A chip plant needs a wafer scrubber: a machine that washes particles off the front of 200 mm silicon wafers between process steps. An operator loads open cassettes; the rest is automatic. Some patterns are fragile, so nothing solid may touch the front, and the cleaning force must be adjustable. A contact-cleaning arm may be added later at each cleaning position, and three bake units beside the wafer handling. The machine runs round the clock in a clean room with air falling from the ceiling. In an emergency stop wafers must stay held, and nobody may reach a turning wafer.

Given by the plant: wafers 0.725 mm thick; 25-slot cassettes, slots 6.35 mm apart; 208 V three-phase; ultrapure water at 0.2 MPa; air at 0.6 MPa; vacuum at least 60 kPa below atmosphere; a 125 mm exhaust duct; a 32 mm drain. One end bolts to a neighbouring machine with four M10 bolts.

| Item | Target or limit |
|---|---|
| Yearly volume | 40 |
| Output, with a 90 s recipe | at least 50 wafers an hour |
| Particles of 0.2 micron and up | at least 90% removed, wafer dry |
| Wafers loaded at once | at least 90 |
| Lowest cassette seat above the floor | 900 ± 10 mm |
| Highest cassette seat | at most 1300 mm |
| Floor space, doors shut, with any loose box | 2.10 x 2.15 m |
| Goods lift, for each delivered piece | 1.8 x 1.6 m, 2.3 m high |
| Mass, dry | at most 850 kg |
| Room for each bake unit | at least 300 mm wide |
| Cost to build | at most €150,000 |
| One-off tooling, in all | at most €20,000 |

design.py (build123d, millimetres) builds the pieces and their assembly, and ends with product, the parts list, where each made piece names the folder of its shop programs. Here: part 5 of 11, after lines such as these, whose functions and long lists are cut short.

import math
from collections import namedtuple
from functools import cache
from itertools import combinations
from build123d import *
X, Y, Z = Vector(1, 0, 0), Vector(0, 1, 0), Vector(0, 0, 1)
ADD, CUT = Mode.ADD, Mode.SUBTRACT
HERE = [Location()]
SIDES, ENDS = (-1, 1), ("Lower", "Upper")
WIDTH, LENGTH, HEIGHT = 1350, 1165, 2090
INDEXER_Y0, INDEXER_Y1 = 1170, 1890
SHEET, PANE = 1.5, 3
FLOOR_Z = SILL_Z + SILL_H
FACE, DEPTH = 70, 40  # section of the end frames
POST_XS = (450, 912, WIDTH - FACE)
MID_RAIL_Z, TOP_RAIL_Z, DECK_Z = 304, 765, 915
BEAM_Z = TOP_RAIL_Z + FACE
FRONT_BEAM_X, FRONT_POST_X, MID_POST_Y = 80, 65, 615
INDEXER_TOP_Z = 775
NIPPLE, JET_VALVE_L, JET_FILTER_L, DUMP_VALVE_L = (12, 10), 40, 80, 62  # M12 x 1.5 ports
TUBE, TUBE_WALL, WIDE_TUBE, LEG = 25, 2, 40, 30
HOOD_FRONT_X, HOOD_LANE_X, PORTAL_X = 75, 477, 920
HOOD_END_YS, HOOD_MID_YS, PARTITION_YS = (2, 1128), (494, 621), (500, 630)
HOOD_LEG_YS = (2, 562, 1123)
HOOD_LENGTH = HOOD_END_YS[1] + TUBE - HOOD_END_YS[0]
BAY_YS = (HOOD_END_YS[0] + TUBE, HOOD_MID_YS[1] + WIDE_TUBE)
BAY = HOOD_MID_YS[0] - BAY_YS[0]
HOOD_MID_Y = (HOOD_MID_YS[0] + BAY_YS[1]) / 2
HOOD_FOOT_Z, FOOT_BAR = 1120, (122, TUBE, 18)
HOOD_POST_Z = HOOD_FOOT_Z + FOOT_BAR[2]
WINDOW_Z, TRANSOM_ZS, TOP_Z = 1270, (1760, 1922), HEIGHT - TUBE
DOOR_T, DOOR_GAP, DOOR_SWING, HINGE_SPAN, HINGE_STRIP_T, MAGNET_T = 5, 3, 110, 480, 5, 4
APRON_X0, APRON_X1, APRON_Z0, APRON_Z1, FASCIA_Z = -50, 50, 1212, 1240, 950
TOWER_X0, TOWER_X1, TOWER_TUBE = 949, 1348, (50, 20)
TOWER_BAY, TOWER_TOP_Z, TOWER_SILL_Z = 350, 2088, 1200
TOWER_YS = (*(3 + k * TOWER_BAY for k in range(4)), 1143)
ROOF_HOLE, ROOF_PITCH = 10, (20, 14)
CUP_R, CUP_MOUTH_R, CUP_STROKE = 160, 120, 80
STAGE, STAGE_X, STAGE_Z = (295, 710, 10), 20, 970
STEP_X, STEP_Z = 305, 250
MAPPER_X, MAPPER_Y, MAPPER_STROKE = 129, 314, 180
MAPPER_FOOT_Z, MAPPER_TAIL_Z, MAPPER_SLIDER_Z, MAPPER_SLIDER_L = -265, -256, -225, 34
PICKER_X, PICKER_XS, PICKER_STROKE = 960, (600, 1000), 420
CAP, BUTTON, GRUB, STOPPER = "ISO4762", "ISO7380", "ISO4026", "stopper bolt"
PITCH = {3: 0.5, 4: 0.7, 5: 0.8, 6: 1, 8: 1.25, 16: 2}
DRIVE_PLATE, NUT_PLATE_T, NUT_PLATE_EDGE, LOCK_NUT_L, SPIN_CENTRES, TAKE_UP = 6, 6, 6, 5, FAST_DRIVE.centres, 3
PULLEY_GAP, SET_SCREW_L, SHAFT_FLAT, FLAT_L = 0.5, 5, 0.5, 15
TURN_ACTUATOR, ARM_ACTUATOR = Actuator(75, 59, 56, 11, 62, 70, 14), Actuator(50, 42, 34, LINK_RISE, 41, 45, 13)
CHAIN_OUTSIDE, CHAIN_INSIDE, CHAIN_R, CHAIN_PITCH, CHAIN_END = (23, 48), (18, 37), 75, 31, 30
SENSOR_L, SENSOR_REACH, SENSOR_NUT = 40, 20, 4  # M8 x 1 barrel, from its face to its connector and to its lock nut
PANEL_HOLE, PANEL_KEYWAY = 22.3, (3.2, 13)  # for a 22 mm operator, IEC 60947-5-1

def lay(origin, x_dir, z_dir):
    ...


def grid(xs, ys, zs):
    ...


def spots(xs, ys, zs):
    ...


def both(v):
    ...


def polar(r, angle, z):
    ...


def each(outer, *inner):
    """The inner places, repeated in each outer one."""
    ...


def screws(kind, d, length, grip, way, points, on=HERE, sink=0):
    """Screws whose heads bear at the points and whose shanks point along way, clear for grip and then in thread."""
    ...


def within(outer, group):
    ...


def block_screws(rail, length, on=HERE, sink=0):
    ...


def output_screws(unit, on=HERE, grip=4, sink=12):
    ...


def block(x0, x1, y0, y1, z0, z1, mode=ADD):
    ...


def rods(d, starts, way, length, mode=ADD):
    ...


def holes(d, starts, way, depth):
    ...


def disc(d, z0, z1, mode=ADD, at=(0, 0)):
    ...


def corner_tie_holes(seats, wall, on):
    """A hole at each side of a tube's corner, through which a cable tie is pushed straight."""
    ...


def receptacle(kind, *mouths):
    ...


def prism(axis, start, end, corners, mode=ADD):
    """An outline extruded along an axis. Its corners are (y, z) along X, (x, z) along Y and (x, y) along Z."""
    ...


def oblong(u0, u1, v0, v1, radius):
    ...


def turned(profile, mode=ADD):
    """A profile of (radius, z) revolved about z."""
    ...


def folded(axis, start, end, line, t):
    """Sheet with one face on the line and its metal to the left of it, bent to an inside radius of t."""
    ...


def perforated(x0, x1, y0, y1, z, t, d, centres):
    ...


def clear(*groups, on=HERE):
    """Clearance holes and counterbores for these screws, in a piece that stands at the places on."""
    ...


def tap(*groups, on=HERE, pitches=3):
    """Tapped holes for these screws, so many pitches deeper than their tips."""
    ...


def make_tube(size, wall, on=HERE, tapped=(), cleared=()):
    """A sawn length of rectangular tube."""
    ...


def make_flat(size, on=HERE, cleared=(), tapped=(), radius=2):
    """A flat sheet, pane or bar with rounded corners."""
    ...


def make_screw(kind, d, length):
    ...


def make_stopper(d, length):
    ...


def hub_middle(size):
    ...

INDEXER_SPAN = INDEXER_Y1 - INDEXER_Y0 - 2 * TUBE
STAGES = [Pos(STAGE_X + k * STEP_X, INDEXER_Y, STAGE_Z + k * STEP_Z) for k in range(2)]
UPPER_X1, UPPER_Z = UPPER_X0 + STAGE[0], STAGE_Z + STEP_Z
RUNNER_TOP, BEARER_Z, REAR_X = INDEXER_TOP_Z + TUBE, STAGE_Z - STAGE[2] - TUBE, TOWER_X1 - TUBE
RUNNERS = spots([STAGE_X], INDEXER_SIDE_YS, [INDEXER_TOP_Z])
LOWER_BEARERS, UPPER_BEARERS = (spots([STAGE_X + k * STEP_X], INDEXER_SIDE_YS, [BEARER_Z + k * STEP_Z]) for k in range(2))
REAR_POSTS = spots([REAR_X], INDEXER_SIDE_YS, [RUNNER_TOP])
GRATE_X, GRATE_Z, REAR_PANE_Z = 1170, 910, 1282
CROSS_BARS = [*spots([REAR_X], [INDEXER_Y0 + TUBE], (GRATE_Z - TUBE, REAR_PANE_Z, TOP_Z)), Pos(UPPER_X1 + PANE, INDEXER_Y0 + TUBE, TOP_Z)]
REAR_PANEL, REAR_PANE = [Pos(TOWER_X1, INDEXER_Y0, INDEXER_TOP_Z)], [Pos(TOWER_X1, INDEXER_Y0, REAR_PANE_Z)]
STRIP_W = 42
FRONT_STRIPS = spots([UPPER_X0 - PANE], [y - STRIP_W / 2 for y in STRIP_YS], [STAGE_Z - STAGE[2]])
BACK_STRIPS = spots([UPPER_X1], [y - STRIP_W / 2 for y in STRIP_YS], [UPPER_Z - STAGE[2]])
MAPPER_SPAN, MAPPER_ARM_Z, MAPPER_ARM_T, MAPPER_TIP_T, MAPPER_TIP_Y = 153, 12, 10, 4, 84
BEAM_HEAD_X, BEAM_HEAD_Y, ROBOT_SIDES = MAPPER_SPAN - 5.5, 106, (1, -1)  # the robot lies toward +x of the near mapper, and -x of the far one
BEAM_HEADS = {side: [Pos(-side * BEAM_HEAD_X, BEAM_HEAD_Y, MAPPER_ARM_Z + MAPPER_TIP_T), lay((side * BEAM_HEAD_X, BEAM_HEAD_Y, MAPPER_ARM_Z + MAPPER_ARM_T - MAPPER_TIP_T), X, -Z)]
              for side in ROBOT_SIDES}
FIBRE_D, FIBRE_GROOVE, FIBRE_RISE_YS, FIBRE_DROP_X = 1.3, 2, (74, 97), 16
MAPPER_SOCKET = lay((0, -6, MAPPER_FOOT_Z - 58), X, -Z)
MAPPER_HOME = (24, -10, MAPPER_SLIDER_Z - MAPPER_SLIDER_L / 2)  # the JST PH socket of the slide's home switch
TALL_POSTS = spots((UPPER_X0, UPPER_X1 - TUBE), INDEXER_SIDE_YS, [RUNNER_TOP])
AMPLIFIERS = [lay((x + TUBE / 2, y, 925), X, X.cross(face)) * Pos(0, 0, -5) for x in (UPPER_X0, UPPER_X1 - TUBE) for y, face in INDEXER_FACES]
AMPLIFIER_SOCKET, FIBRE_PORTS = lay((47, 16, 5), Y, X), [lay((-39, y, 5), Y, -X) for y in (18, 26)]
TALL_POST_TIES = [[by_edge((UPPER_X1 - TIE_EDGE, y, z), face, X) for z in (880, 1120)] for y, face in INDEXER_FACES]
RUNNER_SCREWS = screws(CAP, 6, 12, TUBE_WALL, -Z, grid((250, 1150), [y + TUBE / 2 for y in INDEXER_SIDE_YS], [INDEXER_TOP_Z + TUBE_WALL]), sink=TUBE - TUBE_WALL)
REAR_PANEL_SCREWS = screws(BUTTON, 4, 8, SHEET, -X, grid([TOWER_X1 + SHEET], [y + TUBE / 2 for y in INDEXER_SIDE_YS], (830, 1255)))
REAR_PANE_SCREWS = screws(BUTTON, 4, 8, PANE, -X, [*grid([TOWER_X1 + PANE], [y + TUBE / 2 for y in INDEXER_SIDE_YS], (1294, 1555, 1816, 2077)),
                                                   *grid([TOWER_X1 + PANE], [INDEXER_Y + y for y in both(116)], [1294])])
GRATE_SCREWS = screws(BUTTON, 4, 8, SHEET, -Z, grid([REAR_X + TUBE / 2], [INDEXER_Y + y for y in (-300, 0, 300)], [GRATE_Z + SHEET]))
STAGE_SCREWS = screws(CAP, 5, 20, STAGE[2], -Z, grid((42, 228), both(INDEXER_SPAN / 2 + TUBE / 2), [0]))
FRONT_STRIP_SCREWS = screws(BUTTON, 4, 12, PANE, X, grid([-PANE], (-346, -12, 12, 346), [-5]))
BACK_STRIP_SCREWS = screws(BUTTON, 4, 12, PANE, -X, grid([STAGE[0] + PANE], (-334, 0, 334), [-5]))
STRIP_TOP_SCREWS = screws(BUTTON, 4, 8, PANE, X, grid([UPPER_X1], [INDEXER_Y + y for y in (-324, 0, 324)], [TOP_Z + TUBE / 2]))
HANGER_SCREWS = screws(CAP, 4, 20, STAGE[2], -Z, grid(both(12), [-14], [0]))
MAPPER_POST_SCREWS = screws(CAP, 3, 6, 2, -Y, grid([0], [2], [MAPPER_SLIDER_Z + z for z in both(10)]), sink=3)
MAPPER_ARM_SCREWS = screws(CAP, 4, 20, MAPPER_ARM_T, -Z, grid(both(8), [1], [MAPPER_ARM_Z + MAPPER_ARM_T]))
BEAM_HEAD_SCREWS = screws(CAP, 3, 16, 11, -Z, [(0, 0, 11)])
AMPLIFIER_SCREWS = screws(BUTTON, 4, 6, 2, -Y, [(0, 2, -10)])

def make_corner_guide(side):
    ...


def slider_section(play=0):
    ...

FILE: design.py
def make_mapper_slide():
    low = MAPPER_SLIDER_Z - MAPPER_SLIDER_L / 2
    with BuildPart() as case:
        prism(Z, MAPPER_FOOT_Z, -STAGE[2], oblong(-20, 20, -20, -4, 1))
        prism(Z, MAPPER_FOOT_Z - 50, MAPPER_FOOT_Z, oblong(-14, 14, -20, 8, 3))
        prism(Z, low, low + 24, oblong(*(MAPPER_HOME[0] + k for k in both(4)), *(MAPPER_HOME[1] + k for k in both(4)), 0))
        prism(Z, low, low + MAPPER_SLIDER_L + MAPPER_STROKE, slider_section(0.04), CUT)
        receptacle("M8", MAPPER_SOCKET)
        tap(HANGER_SCREWS)
    return case.part


def make_mapper_slider():
    with BuildPart() as slider:
        prism(Z, *(MAPPER_SLIDER_Z + z for z in both(MAPPER_SLIDER_L / 2)), slider_section())
        tap(MAPPER_POST_SCREWS)
    return slider.part


def make_mapper_post():
    """The fibres are tied to its tail, below the slider."""
    high = MAPPER_SLIDER_Z + MAPPER_SLIDER_L / 2
    with BuildPart() as post:
        prism(X, -15, 15, [(0, MAPPER_TAIL_Z), (5, MAPPER_TAIL_Z), (5, MAPPER_ARM_Z), (-3, MAPPER_ARM_Z), (-3, high), (0, high)])
        clear(MAPPER_POST_SCREWS)
        tap(MAPPER_ARM_SCREWS)
    return post.part


def mapper_frame(width, reach, z0, z1, mode=ADD):
    """A U of this width round the cassette, whose legs end at reach."""
    out, inside = (MAPPER_SPAN - 5.5 + k for k in both(-width / 2))
    half = [(out, reach, 0), (out, -width / 2, 18.5 + width / 2)], [(inside, reach, 0), (inside, width / 2, 18.5 - width / 2)]
    prism(Z, z0, z1, [(side * turn * x, y, r) for turn, corners in zip((1, -1), half) for side in SIDES for x, y, r in corners[::-side]], mode)


def make_mapper_bow(side):
    """One head stands on the operator's leg. The other hangs under the robot's leg, below the first wafer's way out. Their fibres lie in the groove underneath."""
    z, top = MAPPER_ARM_Z, MAPPER_ARM_Z + MAPPER_ARM_T
    with BuildPart() as arm:
        mapper_frame(11, 118, z, top)
        block(0, -side * MAPPER_SPAN, MAPPER_TIP_Y, 118, z + MAPPER_TIP_T, top, CUT)
        block(0, side * MAPPER_SPAN, MAPPER_TIP_Y, 118, z, top - MAPPER_TIP_T, CUT)
        mapper_frame(FIBRE_GROOVE, MAPPER_TIP_Y + 1, z, z + FIBRE_GROOVE, CUT)
        block(*both(FIBRE_DROP_X - 2), *both(FIBRE_GROOVE), z, z + FIBRE_GROOVE)
        for start, roof in ((FIBRE_RISE_YS[0], z + MAPPER_TIP_T + 0.5), (MAPPER_TIP_Y - 2, top)):
            prism(Z, z, roof, oblong(*(k - side * BEAM_HEAD_X for k in both(FIBRE_GROOVE)), start, FIBRE_RISE_YS[1], 1.8), CUT)
        clear(MAPPER_ARM_SCREWS)
        tap(within(BEAM_HEADS[side], BEAM_HEAD_SCREWS))
    return arm.part


def make_mapper_arm():
    return make_mapper_bow(ROBOT_SIDES[0])


def make_far_mapper_arm():
    return make_mapper_bow(ROBOT_SIDES[1])


def make_fibre_amplifier():
    with BuildPart() as amplifier:
        block(-10, 10, 0, 2, -18, 10)
        prism(Z, 0, 10, oblong(-39, 39, 1, 31, 3))
        block(-22, 26, 30, 31, 2, 8, CUT)
        receptacle("M8", AMPLIFIER_SOCKET)
        holes(2.2, [p.position for p in FIBRE_PORTS], X, 1)
        clear(AMPLIFIER_SCREWS)
    return amplifier.part


def make_beam_head():
    clamp = (5.5, -6.5)  # the screw that holds the fibre
    with BuildPart() as head:
        prism(Z, 0, 11, oblong(-9, 9, -10, 10, 2))
        disc(5.5, 11, 12.5, at=clamp)
        disc(2.5, 11, 12.5, CUT, clamp)
        clear(BEAM_HEAD_SCREWS)
    return head.part


def light_tube(size, on=HERE, tapped=(), cleared=()):
    return make_tube(size, TUBE_WALL, on, tapped, cleared)


def make_runner():
    return light_tube((TOWER_X1 - STAGE_X, TUBE, TUBE), RUNNERS, cleared=[RUNNER_SCREWS])


def make_short_stage_post():
    return light_tube((TUBE, TUBE, BEARER_Z - RUNNER_TOP))


def make_tall_stage_post():
    with BuildPart() as post:
        add(light_tube((TUBE, TUBE, BEARER_Z + STEP_Z - RUNNER_TOP), TALL_POSTS, [within(AMPLIFIERS, AMPLIFIER_SCREWS)]))
        for seats, place in zip(TALL_POST_TIES, TALL_POSTS[2:]):
            corner_tie_holes(seats, TUBE_WALL, place)
    return post.part


def make_stage_bearer():
    return make_tube((STAGE[0], TUBE, TUBE), 3, UPPER_BEARERS, [within(STAGES, STAGE_SCREWS)])


def make_lower_stage_bearer():
    return make_tube((STEP_X, TUBE, TUBE), 3, LOWER_BEARERS, [within(STAGES, STAGE_SCREWS)])


def make_indexer_rear_post():
    return light_tube((TUBE, TUBE, HEIGHT - RUNNER_TOP), REAR_POSTS, [REAR_PANEL_SCREWS, REAR_PANE_SCREWS])


def make_indexer_top_rail():
    return light_tube((REAR_X - UPPER_X1 - PANE, TUBE, TUBE))


def make_indexer_cross_bar():
    return light_tube((TUBE, INDEXER_SPAN, TUBE), CROSS_BARS, [GRATE_SCREWS, REAR_PANE_SCREWS, STRIP_TOP_SCREWS])


def make_indexer_wall():
    return make_flat((UPPER_X1 - STAGE_X, SHEET, UPPER_Z - STAGE[2] - INDEXER_TOP_Z - 10))


def make_indexer_rear_panel():
    return make_flat((SHEET, INDEXER_Y1 - INDEXER_Y0, REAR_PANE_Z - INDEXER_TOP_Z - 2), REAR_PANEL, [REAR_PANEL_SCREWS])


def make_indexer_rear_pane():
    return make_flat((PANE, INDEXER_Y1 - INDEXER_Y0, HEIGHT - REAR_PANE_Z), REAR_PANE, [REAR_PANE_SCREWS])


def make_right_corner_guide():
    return make_corner_guide(-1)


def make_left_corner_guide():
    return make_corner_guide(1)


def make_front_strip():
    return make_flat((PANE, STRIP_W, STEP_Z + STAGE[2]), FRONT_STRIPS, [within(STAGES[1:], FRONT_STRIP_SCREWS)])


def make_back_strip():
    return make_flat((PANE, STRIP_W, HEIGHT - UPPER_Z + STAGE[2]), BACK_STRIPS, [within(STAGES[1:], BACK_STRIP_SCREWS), STRIP_TOP_SCREWS])


# ---- Hood over the stations, and the portals over the lane

HOOD_XS = (HOOD_FRONT_X, HOOD_LANE_X)
HOOD_IN_X, LANE_FACE_X = HOOD_FRONT_X + TUBE, HOOD_LANE_X + TUBE
HOOD_DEPTH = HOOD_LANE_X - HOOD_IN_X
NICHE_Y0 = HOOD_MID_YS[0] + WIDE_TUBE
HOOD_LEGS = spots([APRON_X1], HOOD_LEG_YS, [FLOOR_Z])
FRONT_CORNERS, FRONT_MIDS = (spots([HOOD_FRONT_X], ys, [WINDOW_Z]) for ys in (HOOD_END_YS, HOOD_MID_YS))
LANE_CORNERS = spots([HOOD_LANE_X], HOOD_END_YS, [HOOD_POST_Z])
LANE_MIDS = spots([HOOD_LANE_X], HOOD_MID_YS, [HOOD_POST_Z + TUBE])
LOW_RAIL = [Pos(HOOD_LANE_X, BAY_YS[0], HOOD_POST_Z)]
LOWER_TRANSOMS = spots([HOOD_LANE_X], BAY_YS, TRANSOM_ZS[:1])
TRANSOMS = spots(HOOD_XS, BAY_YS, TRANSOM_ZS[1:])
NICHE_TRANSOMS = spots(HOOD_XS, [NICHE_Y0], TRANSOM_ZS)
CROSS_RAIL_ZS = (WINDOW_Z, TOP_Z)
CROSS_RAILS = spots([HOOD_IN_X], (*PARTITION_YS, *HOOD_END_YS), CROSS_RAIL_ZS)
FOOT_BARS = [*spots([HOOD_LANE_X], HOOD_END_YS, [HOOD_FOOT_Z]), *each(spots([PORTAL_X + TUBE], [y + TUBE for y in HOOD_END_YS], [HOOD_FOOT_Z]), Rot(0, 0, 180))]
HOOD_ENDS = spots([HOOD_FRONT_X], (HOOD_END_YS[0] - SHEET, HOOD_END_YS[1] + TUBE), [WINDOW_Z - 5])
HEADERS = spots((HOOD_FRONT_X - SHEET, LANE_FACE_X), [BAY_YS[0] + 1], [TRANSOM_ZS[1] + 6])
SPLASH_WALL = [Pos(LANE_FACE_X, BAY_YS[0] + 1, 1100)]
WALL_L = HOOD_END_YS[1] - BAY_YS[0] - 2
PANE_XS = (HOOD_IN_X, HOOD_LANE_X - PANE)
UPPER_PANES = spots(PANE_XS[1:], [y + 1 for y in BAY_YS], [TRANSOM_ZS[0] + 6])
NICHE_PANES = spots(PANE_XS, [NICHE_Y0 - 4], [WINDOW_Z])
PARTITIONS = spots([HOOD_IN_X + 1], (PARTITION_YS[0] - PANE, PARTITION_YS[1] + TUBE), [WINDOW_Z])
DOOR_H = TRANSOM_ZS[1] - WINDOW_Z - 2 * DOOR_GAP
DOOR_Z = (WINDOW_Z + TRANSOM_ZS[1]) / 2
DOORS = [Pos(HOOD_FRONT_X - 4, BAY_YS[0] + DOOR_GAP / 2, DOOR_Z), Pos(HOOD_FRONT_X - 4, HOOD_END_YS[1] - DOOR_GAP / 2, DOOR_Z) * Rot(180, 0, 0)]
HINGES = spots([0], [0], both(HINGE_SPAN / 2))
JAMB_Y, SWITCH_X = BAY - DOOR_GAP / 2, 4 + DOOR_T + MAGNET_T + 8
DOOR_LOCK = (30, 26, 100)
DOOR_SOCKETS = [lay((SWITCH_X + 2, JAMB_Y - DOOR_LOCK[1] / 2, side * (DOOR_LOCK[2] / 2 + 10)), X, side * Z) for side in SIDES]  # the upper one is capped
ABOUT_HOOD = [Pos((HOOD_FRONT_X + LANE_FACE_X) / 2, HOOD_MID_Y, 0) * Rot(0, 0, a) for a in (0, 180)]
STUDS = each(ABOUT_HOOD[:1], *spots([x - 10 for x in both(170)], [-HOOD_LENGTH / 2], [WINDOW_Z + TUBE]))
HOOD_END = (HOOD_LANE_X - HOOD_FRONT_X - 3, SHEET, HEIGHT - WINDOW_Z + 5)
BAY_MIDS = both((BAY_YS[1] - BAY_YS[0]) / 2)

HOOD_LEG_SCREWS = screws(CAP, 6, 12, TUBE_WALL, X, grid([FRONT_BEAM_X - TUBE_WALL], [y + LEG / 2 for y in HOOD_LEG_YS], [BEAM_Z + 40]), sink=LEG - TUBE_WALL)
HOOD_FOOT_SCREWS = screws(CAP, 6, 30, FOOT_BAR[2], -Z, [(98, TUBE / 2, FOOT_BAR[2])], FOOT_BARS)
HOOD_END_SCREWS = screws(BUTTON, 4, 8, SHEET, -Y, grid(both(170), [HOOD_LENGTH / 2 + SHEET], [z + TUBE / 2 for z in CROSS_RAIL_ZS]), ABOUT_HOOD[1:])
HEADER_SCREWS = screws(BUTTON, 4, 8, SHEET, -X, grid([HOOD_DEPTH / 2 + TUBE + SHEET], (-500, 0, 500), [TRANSOM_ZS[1] + TUBE / 2]), ABOUT_HOOD)
UPPER_PANE_SCREWS = screws(BUTTON, 4, 8, PANE, X, [(HOOD_DEPTH / 2 - PANE, mid + y, z + 14) for mid in BAY_MIDS for y, z in ((-220, TRANSOM_ZS[0]), (0, TRANSOM_ZS[0]), (220, TRANSOM_ZS[0]), (0, TRANSOM_ZS[1]))], ABOUT_HOOD[:1])
NICHE_SCREWS = screws(BUTTON, 4, 8, PANE, X, grid([HOOD_DEPTH / 2 - PANE], [0], [z + TUBE / 2 for z in TRANSOM_ZS]), ABOUT_HOOD)
PARTITION_SCREWS = screws(BUTTON, 4, 8, PANE, -Y, grid(both(170), [PARTITION_YS[1] + TUBE + PANE - HOOD_MID_Y], [z + TUBE / 2 for z in CROSS_RAIL_ZS]), ABOUT_HOOD)
STUD_SCREWS = screws(BUTTON, 4, 8, SHEET, -Y, grid(both(170), [HOOD_LENGTH / 2 + SHEET], (1480, 1775)), ABOUT_HOOD[1:])
HINGE_POST_SCREWS = screws(BUTTON, 4, 6, 2, X, grid([2], [-14], both(20)))
HINGE_DOOR_SCREWS = screws(BUTTON, 4, 12, 2 + DOOR_T, X, grid([2], [14], both(10)))
HANDLE_SCREWS = screws(BUTTON, 4, 16, DOOR_T + MAGNET_T, -X, grid([4 + DOOR_T + MAGNET_T], [JAMB_Y - 40], both(48)))
DOOR_SWITCH_SCREWS = screws(BUTTON, 4, 16, 12, Y, grid([SWITCH_X], [JAMB_Y - 12], both(38)), sink=DOOR_LOCK[1] - 12)


def make_gusset():
    with BuildPart() as gusset:
        prism(Y, 10, 15, [(0, 0), (28, 0), (28, 3), (3, 30), (0, 30)])
    return gusset.part


def make_door():
    with BuildPart() as door:
        prism(X, 4, 4 + DOOR_T, oblong(DOOR_GAP / 2, JAMB_Y - DOOR_GAP, *both(DOOR_H / 2), 3))
        clear(HANDLE_SCREWS, within(HINGES, HINGE_DOOR_SCREWS))
    return door.part


def make_hinge_strip():
    """It stiffens the door's edge and takes the threads of its hinge screws."""
    with BuildPart() as strip:
        prism(X, 4 + DOOR_T, 4 + DOOR_T + HINGE_STRIP_T, oblong(7, 21, *both(HINGE_SPAN / 2 + 20), 2))
        tap(within(HINGES, HINGE_DOOR_SCREWS))
    return strip.part


def make_fixed_leaf():
    with BuildPart() as leaf:
        block(2, 4, -21, -4.5, -30, 30)
        for side in SIDES:
            rods(8, [(0, 0, side * 18.05)], side * Z, 11.95)
            block(0, 4, -6, 0, side * 18.05, side * 30)
            with Locations(Rot(0, 0, DOOR_SWING)):
                block(0, 4, 0, 20, side * 18.05, side * 30)  # the open door lies against it
        disc(4, -30, 30)
        clear(HINGE_POST_SCREWS)
    return leaf.part


def make_moving_leaf():
    with BuildPart() as leaf:
        block(2, 4, 0, 21, -18, 18)
        disc(8, -18, 18)
        disc(4.06, -18, 18, CUT)
        clear(HINGE_DOOR_SCREWS)
    return leaf.part


def make_door_handle():
    y = JAMB_Y - 40
    with BuildPart() as handle:
        prism(Y, y - 5, y + 5, [(4, -53), (4, -43), (-18, -43, 4), (-18, 43, 4), (4, 43), (4, 53), (-26, 53, 10), (-26, -53, 10)])
        tap(HANDLE_SCREWS)
    return handle.part


def make_door_magnet():
    """The interlock's coded counterpart, under the handle's screws."""
    with BuildPart() as magnet:
        prism(X, 4 + DOOR_T, 4 + DOOR_T + MAGNET_T, oblong(JAMB_Y - 47, JAMB_Y - DOOR_GAP, -55, 55, 3))
        clear(HANDLE_SCREWS)
    return magnet.part


def make_door_switch():
    """Its electromagnet keeps the door shut for 5 s after a stop, but lets go at once in a power cut."""
    with BuildPart() as switch:
        prism(Y, JAMB_Y - DOOR_LOCK[1], JAMB_Y, oblong(SWITCH_X - 8, SWITCH_X - 8 + DOOR_LOCK[0], *both(DOOR_LOCK[2] / 2), 2))
        receptacle("M12", *DOOR_SOCKETS)
        clear(DOOR_SWITCH_SCREWS)
    return switch.part


def make_hood_sill():
    return light_tube((HOOD_IN_X - APRON_X1, HOOD_LENGTH, TUBE))


def make_hood_leg():
    return light_tube((LEG, LEG, WINDOW_Z - TUBE - FLOOR_Z), HOOD_LEGS, [CHEEK_SCREWS], [HOOD_LEG_SCREWS])


def make_front_corner_post():
    return light_tube((TUBE, TUBE, TOP_Z - WINDOW_Z), FRONT_CORNERS, [within(each(DOORS, *HINGES), HINGE_POST_SCREWS)])


def make_front_middle_post():
    return light_tube((TUBE, WIDE_TUBE, TOP_Z - WINDOW_Z), FRONT_MIDS, [within(DOORS, DOOR_SWITCH_SCREWS)])


def make_hood_cross_rail():
    return light_tube((HOOD_DEPTH, TUBE, TUBE), CROSS_RAILS[2:5:2], [HOOD_END_SCREWS, PARTITION_SCREWS])


def make_panel_stud():
    return light_tube((20, 20, TOP_Z - WINDOW_Z - TUBE), STUDS, [STUD_SCREWS])


def make_lane_corner_post():
    return light_tube((TUBE, TUBE, TOP_Z - HOOD_POST_Z))


def make_lane_middle_post():
    return light_tube((TUBE, WIDE_TUBE, TOP_Z - HOOD_POST_Z - TUBE))


def make_hood_low_rail():
    return light_tube((TUBE, WALL_L + 2, TUBE))


def make_lower_transom():
    return light_tube((TUBE, BAY, TUBE), LOWER_TRANSOMS, [UPPER_PANE_SCREWS])


def make_transom():
    return light_tube((TUBE, BAY, TUBE), TRANSOMS, [UPPER_PANE_SCREWS, HEADER_SCREWS])


def make_niche_transom():
    return light_tube((TUBE, HOOD_MID_YS[1] - NICHE_Y0, TUBE), NICHE_TRANSOMS, [NICHE_SCREWS, HEADER_SCREWS])


def make_hood_top_rail():
    return light_tube((TUBE, HOOD_LENGTH, TUBE))


def make_top_rail_cap():
    return make_flat((TUBE - 2 * TUBE_WALL, 2, TUBE - 2 * TUBE_WALL), radius=1)


def make_portal_tie():
    return light_tube((PORTAL_X - HOOD_LANE_X, TUBE, TUBE))


def make_foot_bar():
    return make_flat(FOOT_BAR, FOOT_BARS[:1], [HOOD_FOOT_SCREWS], radius=0)


def make_hood_end_panel():
    return make_flat(HOOD_END, HOOD_ENDS[:1], [HOOD_END_SCREWS, STUD_SCREWS])


def make_hood_far_panel():
    return make_flat(HOOD_END)


def make_partition_pane():
    return make_flat((HOOD_DEPTH - 2, PANE, HEIGHT - WINDOW_Z - 2), PARTITIONS, [PARTITION_SCREWS])


def make_niche_pane():
    return make_flat((PANE, HOOD_MID_YS[1] - NICHE_Y0 + 8, TRANSOM_ZS[1] + 22 - WINDOW_Z), NICHE_PANES, [NICHE_SCREWS])


def make_upper_pane():
    return make_flat((PANE, BAY - 2, TRANSOM_ZS[1] - TRANSOM_ZS[0] + 17), UPPER_PANES, [UPPER_PANE_SCREWS])


def make_header_panel():
    return make_flat((SHEET, WALL_L, 127), HEADERS, [HEADER_SCREWS])


def make_splash_wall():
    return make_flat((SHEET, WALL_L, WINDOW_Z - 1100))


# ---- Apron on the operator's side

CHEEKS = spots([0], HOOD_LEG_YS[:2], [0])
FAR_CHEEK = [Pos(0, HOOD_LEG_YS[2] + LEG, 0)]
APRON_FOOT_Z = FLOOR_Z + 1
APRON_COVER = [Pos(APRON_X0 - SHEET, HOOD_END_YS[0], APRON_FOOT_Z)]
APRON_SCREW_YS = [y + LEG / 2 for y in HOOD_LEG_YS]
STOP_BUTTON = [lay((APRON_X0 - SHEET, 1050, 1110), Y, -X)]
TOUCH_PANEL = [lay((APRON_X0 - SHEET, 830, 1085), Y, -X)]
PANEL_SOCKET = lay((0, 0, -10), X, -Z)

CHEEK_SCREWS = screws(BUTTON, 4, 8, 2, X, grid([APRON_X1 - 2], APRON_SCREW_YS, (300, 1120)))
FASCIA_SCREWS = screws(BUTTON, 4, 5, SHEET, X, grid([APRON_X0 - SHEET], APRON_SCREW_YS, (FASCIA_Z + 25, APRON_Z0 - 30)))
APRON_SCREWS = screws(BUTTON, 4, 5, SHEET, X, grid([APRON_X0 - SHEET], APRON_SCREW_YS, (APRON_FOOT_Z + 30, FASCIA_Z - 30)))
TOUCH_PANEL_SCREWS = screws(BUTTON, 4, 10, SHEET, Z, grid(both(110), both(75), [-SHEET]))


def make_cheek(mirrored=False):
    with BuildPart() as cheek:
        folded(Z, APRON_FOOT_Z, APRON_Z1, [(APRON_X0, LEG), (APRON_X0, 0), (APRON_X1, 0), (APRON_X1, LEG)], 2)
        prism(Y, 0, LEG, [(APRON_X0, APRON_Z0 - 2), (APRON_X0 + 4, APRON_Z0 - 2), (APRON_X1 - 4, APRON_Z1 - 3), (APRON_X1, APRON_Z1 - 3), (APRON_X1, APRON_Z1), (APRON_X0, APRON_Z1)], CUT)
        holes(14, [(APRON_X1, LEG / 2, BEAM_Z + 40)], -X, 2)
        clear(CHEEK_SCREWS, on=CHEEKS)
        tap(FASCIA_SCREWS, APRON_SCREWS, on=CHEEKS)
        if mirrored:
            mirror(about=Plane.XZ, mode=Mode.REPLACE)
    return cheek.part


def make_fascia():
    with BuildPart() as fascia:
        folded(Y, HOOD_END_YS[0], HOOD_END_YS[0] + HOOD_LENGTH, [(APRON_X0, FASCIA_Z), (APRON_X0, APRON_Z0), (APRON_X1, APRON_Z1)], SHEET)
        holes(PANEL_HOLE, [STOP_BUTTON[0].position], X, SHEET)
        holes(60, [TOUCH_PANEL[0].position], X, SHEET)
        clear(FASCIA_SCREWS, within(TOUCH_PANEL, TOUCH_PANEL_SCREWS))
    return fascia.part


def make_stop_button():
    with BuildPart() as button:
        turned([(0, -45), (11, -45), (11, 0), (15, 0), (15, 10), (9, 10), (9, 18), (20, 18), (20, 30, 8), (0, 30)])
    return button.part


def make_touch_panel():
    with BuildPart() as panel:
        prism(Z, 0, 22, oblong(-135, 135, -100, 100, 6))
        block(-106, 106, -80, 80, 21, 22, CUT)
        receptacle("M12", PANEL_SOCKET)
        tap(TOUCH_PANEL_SCREWS)
    return panel.part


def make_apron_cheek():
    return make_cheek()


def make_far_apron_cheek():
    return make_cheek(mirrored=True)


def make_apron_cover():
    return make_flat((SHEET, HOOD_LENGTH, FASCIA_Z - 3 - APRON_FOOT_Z), APRON_COVER, [APRON_SCREWS])


# ---- Tower on the service side

TOWER_W, TOWER_T = TOWER_TUBE
TOWER_XS = (TOWER_X0, TOWER_X1 - TOWER_W)
TOWER_IN_X, TOWER_FLOOR_Z, TOWER_Y1 = TOWER_X0 + TOWER_W, DECK_Z + TOWER_T, TOWER_YS[-1] + TOWER_T
TOWER_SPAN, TOWER_LENGTH, ROOF_L = TOWER_XS[1] - TOWER_IN_X, TOWER_Y1 - TOWER_YS[0], TOWER_BAY - TOWER_T
TOWER_SOLES = spots(TOWER_XS, [TOWER_YS[0] + 1], [DECK_Z])
INNER_POSTS, OUTER_POSTS = (spots([x], TOWER_YS, [TOWER_FLOOR_Z]) for x in TOWER_XS)
TOWER_BAYS = spots([0], [y + TOWER_T for y in TOWER_YS[:3]], [0])
TOWER_TIES = spots([TOWER_IN_X], TOWER_YS, [TOWER_TOP_Z - TOWER_T])
TOWER_SILLS = each(TOWER_BAYS, Pos(TOWER_X1 - TOWER_T, 0, TOWER_SILL_Z))
FLANGE_W, PANEL_PITCH = 52, 355
SERVICE_PANELS = spots([TOWER_X1], [FLANGE_W + 2 + k * PANEL_PITCH for k in range(3)], [DECK_Z + 1])
MIRROR_WALL, LANE_SHIELD = ([Pos(TOWER_X0 - SHEET, TOWER_YS[0], z)] for z in (1274, DECK_Z + 5))
TOWER_SCREW_ZS = (960, 1324, 1690, 1990)

TOWER_SCREWS = screws(CAP, 6, 12, TUBE_WALL, -Z, grid([x + 21 for x in TOWER_XS], (120, 980), [DECK_Z + TUBE_WALL]), sink=TOWER_T - TUBE_WALL)
TOWER_END_SCREWS = screws(BUTTON, 4, 8, SHEET, Y, grid((TOWER_X0 + 24, TOWER_X1 - 30), [TOWER_YS[0] - SHEET], TOWER_SCREW_ZS))
TOWER_FLANGE_SCREWS = screws(BUTTON, 4, 8, SHEET, -X, grid([TOWER_X1 + SHEET], [TOWER_YS[0] + 12], (1073, 1355, 1637)))
SERVICE_SCREWS = screws(BUTTON, 4, 8, SHEET, -X, grid([SHEET], (32, 285), (9, TOWER_SILL_Z + 9 - DECK_Z)))


def make_tower_end_panel():
    y, x = TOWER_YS[0] - SHEET, TOWER_X1 + SHEET
    with BuildPart() as panel:
        folded(Z, DECK_Z + 1, HEIGHT, [(TOWER_X0 - SHEET, y), (x, y), (x, FLANGE_W)], SHEET)
        block(POST_XS[1] + FACE + 3, WIDTH - DEPTH - 3, y, y + SHEET, BEAM_Z + 2, DECK_Z + 1)
        clear(TOWER_END_SCREWS, TOWER_FLANGE_SCREWS)
    return panel.part


def make_tower_far_panel():
    y, x = TOWER_Y1 + SHEET, TOWER_X1 + SHEET
    with BuildPart() as panel:
        folded(Z, DECK_Z + 1, HEIGHT, [(x, FLANGE_W + 3 * PANEL_PITCH + 2), (x, y), (TOWER_X0 - SHEET, y)], SHEET)
    return panel.part


def make_roof_panel():
    x0, x1 = TOWER_IN_X + 2, TOWER_XS[1] - 2
    middle = (TOWER_X0 + TOWER_X1) / 2
    with BuildPart() as roof:
        centres = [(middle + ROOF_PITCH[0] * i, ROOF_L / 2 + ROOF_PITCH[1] * j) for i in range(-9, 10) for j in range(-10, 11)]
        perforated(TOWER_X0, TOWER_X1, 2 * SHEET, ROOF_L - 2 * SHEET, HEIGHT - SHEET, SHEET, ROOF_HOLE, centres)
        folded(X, x0, x1, [(6, HEIGHT), (0, HEIGHT), (0, HEIGHT - 22)], SHEET)
        folded(X, x0, x1, [(ROOF_L, HEIGHT - 22), (ROOF_L, HEIGHT), (ROOF_L - 6, HEIGHT)], SHEET)
    return roof.part


def make_tower_sole():
    return light_tube((TOWER_W, TOWER_LENGTH - 2, TOWER_T), TOWER_SOLES, [within(SERVICE_PANELS, SERVICE_SCREWS)], [TOWER_SCREWS])


def make_tower_inner_post():
    return light_tube((*TOWER_TUBE, TOWER_TOP_Z - TOWER_FLOOR_Z), INNER_POSTS, [TOWER_END_SCREWS])


def make_tower_corner_post():
    return light_tube((*TOWER_TUBE, TOWER_TOP_Z - TOWER_FLOOR_Z), OUTER_POSTS[::4], [TOWER_END_SCREWS, TOWER_FLANGE_SCREWS])


def make_tower_mullion():
    return light_tube((*TOWER_TUBE, TOWER_TOP_Z - TOWER_FLOOR_Z))


def make_tower_partition():
    return make_flat((TOWER_SPAN, 1, TOWER_TOP_Z - TOWER_T - TOWER_FLOOR_Z), radius=0)


def make_tower_tie():
    return light_tube((TOWER_SPAN, TOWER_T, TOWER_T))


def make_tower_sill():
    return light_tube((TOWER_T, ROOF_L, 80), TOWER_SILLS, [within(SERVICE_PANELS, SERVICE_SCREWS)])


def make_mirror_wall():
    return make_flat((SHEET, TOWER_LENGTH, HEIGHT - 1274))


def make_seam_strip():
    return make_flat((SHEET, 10, HEIGHT - 1274), radius=0)


def make_lane_shield():
    return make_flat((SHEET, TOWER_LENGTH, 270))


def make_service_panel():
    return make_flat((SHEET, PANEL_PITCH - 2, 352), cleared=[SERVICE_SCREWS])


# ---- Materials and finishes

BEIGE_STEEL = {"material": "mild steel S235", "finish": "#c4c4ac paint"}
STAINLESS = {"material": "stainless steel 304", "finish": "stainless steel"}
MIRROR = {"material": "stainless steel 304", "finish": "polished stainless steel"}
DARK_MIRROR = {"material": "stainless steel 304", "finish": "#45433f polished stainless steel"}
SMOKED = {"material": "stainless steel 304", "finish": "#6c6a64 polished stainless steel"}
WET_STEEL = {"material": "stainless steel 316", "finish": "stainless steel"}

AGED_STEEL = {"material": "stainless steel 17-4PH", "finish": "stainless steel"}
SHAFT_STEEL = {"material": "hardened shaft steel", "finish": "chrome"}
BLACK_STEEL = {"material": "mild steel S235", "finish": "#3c3f46 paint"}
BLACK_SHEET = {"material": "steel DC01", "finish": "black paint"}
GREY_SHEET = {"material": "steel DC01", "finish": "#707278 paint"}
CREAM_SHEET = {"material": "steel DC01", "finish": "#d2ccb0 paint"}
CHROMATED = {"material": "steel DC01", "finish": "#7c7898 zinc steel"}
OLIVE_CHROMATED = {"material": "steel DC01", "finish": "#6a6444 zinc steel"}
ALUMINIUM = {"material": "aluminium 6061-T6", "finish": "aluminium"}
GREY_ALUMINIUM = {"material": "aluminium 6061-T6", "finish": "#7c8088 anodised aluminium"}
DARK_ALUMINIUM = {"material": "aluminium 6061-T6", "finish": "#484a50 anodised aluminium"}
AMBER = {"material": "PVC", "finish": "clear #f8b400"}
DEEP_AMBER = {"material": "PVC", "finish": "#f4bc28 plastic"}
CLEAR_PVC = {"material": "PVC", "finish": "clear #e4e0b4"}
GREY_PVC = {"material": "PVC", "finish": "#77746e plastic"}
PALE_PVC = {"material": "PVC", "finish": "#a4a8ac plastic"}
NATURAL_PP = {"material": "PP", "finish": "#cfd0cc plastic"}
ACETAL = {"material": "acetal (POM)", "finish": "#ebe9dc plastic"}
BLACK_PEEK = {"material": "PEEK ESD", "finish": "#383b42 plastic"}
BROWN_PEEK = {"material": "PEEK", "finish": "#b07848 plastic"}
PINE = {"material": "pine", "finish": "pine"}


def thread(d, start, end, male=False, pitch=None):
    return {"male": male, "d": d, "pitch": pitch or PITCH[d], "from": list(start), "to": list(end)}


def nipple():
    return thread(NIPPLE[0], (0, 0, -NIPPLE[1]), (0, 0, 0), male=True, pitch=1.5)


def nipple_port(mouth, way):
    return thread(NIPPLE[0], mouth, Vector(mouth) + way * (NIPPLE[1] + 1), pitch=1.5)


def threads_for(group, spare=0.5):
    """The tapped holes that a bought piece has for these screws."""
    return [thread(group.d, (p * Pos(0, 0, -group.grip)).position, (p * Pos(0, 0, -group.length - spare)).position) for p in group.places]


def bought(name, finish, grams, threads=(), material=None):
    metal = "aluminium" if finish in ("aluminium", "black paint") else "brass" if finish == "brass" else "stainless steel" if "stainless" in finish else "steel"
    return {"bought": name, "material": material or ("PBT-GF30" if "plastic" in finish else metal), "finish": finish, "grams": grams, "threads": list(threads)}


def switchgear(name, grams, finish="light grey plastic"):
    return {"bought": name, "material": "PA6-GF30 V0", "finish": finish, "grams": grams}


def bought_support(unit, grams, inner=False):
    name = f"fixed screw support FK{unit.journal} with lock nut, pilot {unit.pilot}"
    if inner:
        return bought(name, "ground steel", grams, [thread(unit.journal, (0, 0, -LOCK_NUT_L), (0, 0, 0), pitch=1)])
    return bought(name, "blackened steel", grams)


def bought_sensor(name):
    return bought(f"{name}, M8 x 1 with lock nut and M8 connector, NPN 24 V", "stainless steel", 15, [thread(8, (0, 0, SENSOR_REACH - SENSOR_L), (0, 0, SENSOR_REACH), male=True, pitch=1)])


def bought_chain(links, bracket="bracket"):
    count = sum(links) + round(math.pi * CHAIN_R / CHAIN_PITCH)
    return {"bought": f"drag chain 18 x 37 inside, R {CHAIN_R}, {count} links and fixed end {bracket}", "material": "PA6-GF30", "finish": "black plastic", "grams": 12 * count + 20}


def bought_grommet(size, grams):
    name = f"rubber grommet {size.hole} x {size.bore}, for a {size.panel} mm panel"
    return {"bought": name, "material": "rubber EPDM", "finish": "black rubber", "grams": grams, "flexible": True}


def bought_entry(case):
    return {"bought": f"split cable entry grommet with strain relief, 48 x 146, with slit inserts for the {case}", "material": "TPE", "finish": "black rubber", "grams": 65}


def bought_pulley(size, bore, grams, set_screws=False):
    name = f"timing pulley {size.profile}, {size.teeth} teeth, for a {size.belt} mm belt and a {bore} mm shaft with a flat"
    reach = SET_SCREW_L - SHAFT_FLAT if set_screws else size.hub_wall
    threads = [thread(size.screw, *(hub_middle(size) + way * (bore / 2 + r) for r in (0, reach)), male=set_screws) for way in (X, Y)]
    return bought(name, "blackened steel" if set_screws else "aluminium", grams, threads)


def bought_belt(size, grams):
    return {"bought": f"timing belt {size}", "material": "rubber", "finish": "black rubber", "grams": grams, "flexible": True}


def bought_rail(rail, length, runner=False):
    name = f"profile rail and carriage {rail.w}, {length} long"
    if runner:
        return bought(name, "ground steel", {12: 34, 15: 180}[rail.w], threads_for(block_screws(rail, 10)))
    return bought(name, "ground steel", round(length * {12: 0.65, 15: 1.45}[rail.w]))


def bought_ball_screw(drive, reach, nut=False):
    name = f"ball screw and nut {drive.d} x {drive.lead}, thread {reach - drive.support.length} long"
    if nut:
        return bought(name, "steel", {12: 130, 20: 382}[drive.d])
    return bought(name, "steel", round(0.0057 * drive.d**2 * reach), [thread(drive.support.journal, (0, 0, -DRIVE_PLATE), (0, 0, 2), male=True, pitch=1)])


CUP_CYLINDER = f"round air cylinder 20 x {CUP_STROKE}, magnetic piston, with rod lock nut, 188 N at 6 bar"
JET_GEARMOTOR = "stepper motor NEMA 17 with planetary gearbox 10:1, 24 V, 3 N m, M8 connector"
HAND_STEPPER = "NEMA stepper motor 17, 42 x 34, shaft 5, 24 V, 0.26 N m, JST PH socket"
MAPPER_UNIT = f"ball screw slide actuator 40 x 20, lead 1, stroke {MAPPER_STROKE}, home switch, stepper motor 28 square, 24 V, M8 connector"
TURN_UNIT = "hollow strain wave servo actuator 75 square, 100:1, 200 V, 7 N m, M17 connector"
ARM_UNIT = "hollow strain wave servo actuator 50 square, 100:1, 24 V, 2 N m, RS-485, JST PH socket"
ARM_CASE = bought(ARM_UNIT, "black paint", 320)
ARM_OUTPUT = bought(ARM_UNIT, "steel", 80, threads_for(output_screws(ARM_ACTUATOR)))
IDLER = "idler pulley GT2, 20 teeth, with bearing on an M5 stud"
STOP_HINGE = f"stop hinge 60 x 42, opens {DOOR_SWING} degrees"
MAIN_SWITCH = "lockable rotary main switch 3-pole 32 A 400 V, 0-1, plate 64 x 64, for a 22 mm hole"
SPIN_SERVO = "servo motor 60 square, 200 V 400 W, 3000 rpm, absolute encoder, one M17 connector, shaft 14 with a flat"
FAST_MOTOR = "servo motor 60 square, 200 V 200 W, 3000 rpm, absolute encoder, one M17 connector, shaft 14 with a flat"
LIFT_MOTOR = "servo motor 40 square with brake, 200 V 100 W, 3000 rpm, absolute encoder, one M17 connector, shaft 8 with a flat"


# ---- Copies, joins and steps, by the pieces' names

COPIES, PLACED = {}, {}
WOUND = "wound"  # a belt is laid round its pulleys with the motor slack


def put(name, shape, places):
    box = shape.bounding_box()
    COPIES[name] = [f"{name}-{k + 1}" for k in range(len(places))]
    PLACED.update({copy: (box, place) for copy, place in zip(COPIES[name], places)})
    return [place * shape for place in places]


def share_out(name, shape, uses):
    """All the copies of one piece, shared out among its uses."""
    shapes = put(name, shape, [place for places in uses.values() for place in places])
    stock = iter(COPIES[name])
    COPIES.update({use: [next(stock) for _ in places] for use, places in uses.items()})
    return shapes


def screw_name(kind, d, length):
    return {CAP: "Cap", BUTTON: "Button", GRUB: "Grub", STOPPER: "Stopper"}[kind] + f" screw M{d}x{length}"


def fit(kind, *size):
    shape = make_stopper(*size) if kind == STOPPER else make_screw(kind, *size)
    return share_out(screw_name(kind, *size), shape, {name: group.places for name, group in FASTENINGS.items() if group[:3] == (kind, *size)})


def copies(*names, share=(0, 1)):
    """The copies of these pieces or fastenings; with share (k, n), those of the k-th of n like modules."""
    k, n = share
    return [copy for name in names for count in [len(COPIES[name]) // n] for copy in COPIES[name][k * count:(k + 1) * count]]


def in_turn(*names):
    return [copy for together in zip(*map(copies, names)) for copy in together]


def place_of(copy):
    return PLACED[copy][1]


@cache
def extent(copy):
    box, place = PLACED[copy]
    corners = [tuple((place * Pos(p)).position) for p in grid(*zip(box.min, box.max))]
    return [(min(values), max(values)) for values in zip(*corners)]


def meet(a, b):
    shared = sorted(min(p[1], q[1]) - max(p[0], q[0]) for p, q in zip(extent(a), extent(b)))
    return shared[0] > -0.01 and shared[1] > 0.9 and shared[2] > 8


def welds(*names):
    return [[a, b, "weld"] for a, b in combinations(copies(*names), 2) if meet(a, b)]


def joined(first, second, how):
    return [[a, b, how] for a in copies(first) for b in copies(second) if meet(a, b)]


def out_x(copy):
    return X if place_of(copy).position.X > PICKER_X else -X


def out_y(copy):
    return Y if place_of(copy).position.Y > LENGTH / 2 else -Y


def own(way):
    return lambda copy: (place_of(copy) * Pos(way)).position - place_of(copy).position


def step(names, way, sunk):
    """One step: from a direction until clear of the seat, or along a list of moves."""
    if way is WOUND:
        return {"put": names, "in_place": WOUND}
    way = way(names[0]) if callable(way) else way
    if isinstance(way, list):
        return {"put": names, "path": way}
    return {"put": names, "from": way, "travel": round(max(sum(abs(w) * (hi - lo) for w, (lo, hi) in zip(way, extent(n))) for n in names) + sunk + 10)}


def steps(rows, share=(0, 1)):
    """Rows of (pieces that go in together..., way); a bare name is a screw, which comes along its axis."""
    rows = [(row, own(Z)) if isinstance(row, str) else row for row in rows]
    sunk = {name: group.sink for name, group in FASTENINGS.items()}
    return [step(list(together), way, sunk.get(names[0], 0)) for *names, way in rows for together in zip(*(copies(n, share=share) for n in names))]


def aside(name, built, *moves):
    """A group that is built on the bench and then brought in."""
    return [{"group": name, "steps": built}, {"put": [f"@{name}"], "path": list(moves)}]


def with_tab(panel, tab, case, *moves):
    """A panel of the first or second case, which gets its earth tab on the bench."""
    return aside(panel.lower(), [*steps([(panel, Z)]), *steps([(tab, own(Z))], (case, 2))], *moves)


def hinge(name, on, moves, place, swing=None, **more):
    return {"name": name, "type": "hinge", "on": on, "moves": moves, "at": place.position, "axis": place.z_axis.direction, **({"range": swing} if swing else {}), **more}


def slide(name, on, moves, place, axis, stroke, **more):
    return {"name": name, "type": "slide", "on": on, "moves": moves, "at": place.position, "axis": axis, "range": stroke, **more}


def driven(joint, case, output, rated, peak, speed, brake=False):
    return {"joint": joint, "by": [case, output], "rated": rated, "peak": peak, "speed": speed, "brake": brake}


# ---- Water hoses

GREEN_HOSE, CREAM_HOSE, PFA_TUBE = "#3f8a74 plastic", "#d8d0a4 plastic", "#d4dadc plastic"
Aim = namedtuple("Aim", "at way body", defaults=["frame"])

SUPPLY_RUN = [(1070, 600, 205), (1020, 400, 203), (900, 310, 203), (800, 160, 200), (715, 85, 200), (655, 62, 220), (600, 56, 270), (550, 56, 350), (525, 56, 445),
              (522, 56, 585), (520, 56, 700), (475, 56, 748), (400, 56, 748), (305, 56, 735), (200, 58, 728), (145, 115, 725), (150, 245, 660)]
OVERHEAD_Z = 812  # between the raceways and the beams


def on(place, *points):
    return [(place * Pos(p)).position for p in points]


def axial(place, *distances):
    return on(place, *grid([0], [0], distances))


def port(place, point, way):
    return place * Location(Plane(point, z_dir=way))


def hung(*points):
    """A free curve through the points."""
    points = [Vector(p) for p in points]
    return [Aim(p, (b - a).normalized()) for a, p, b in zip([points[0], *points], points, [*points[1:], points[-1]])]


def laid(radius, *corners):
    """Straight runs between the corners, which are bent to the radius."""
    corners = [Vector(c) for c, following in zip(corners, [*corners[1:], None]) if following is None or (Vector(c) - following).length > 0.1]
    legs = [b - a for a, b in zip(corners, corners[1:])]
    ways = [leg.normalized() for leg in legs]
    cuts = [0, *(radius * (b - a).length / (b + a).length for a, b in zip(ways, ways[1:])), 0]
    room = [min(1, leg.length / (a + b + 1)) for leg, a, b in zip(legs, cuts, cuts[1:])]
    bends = [Aim(corner + way * (side * cut * min(shares)), way) for corner, cut, before, after, *shares in zip(corners[1:], cuts[1:], ways, ways[1:], room, room[1:])
             for side, way in zip(SIDES, (before, after)) if cut > 0.3]
    return [Aim(corners[0], ways[0]), *bends, Aim(corners[-1], ways[-1])]


def riding(body, aims):
    return [aim._replace(body=body) for aim in aims]


def cable(d, finish, *stretches):
    return {"d": d, "finish": finish, "through": [[aim.body, aim.at, aim.way] for aims in stretches for aim in aims]}


def hose(d, finish, *corners):
    return cable(d, finish, laid(10 * d, *corners))


def coil(place, radius, spread, pitch, turns, start, stretch=1):
    """Loose turns about a place's z, each a little wider or narrower than the last."""
    points = [polar(radius + spread * math.sin(math.radians(a / 2.6)), start + a, pitch * a / 360) for a in range(0, round(360 * turns) + 1, 60)]
    return on(place, *((x, y * stretch, z) for x, y, z in points))
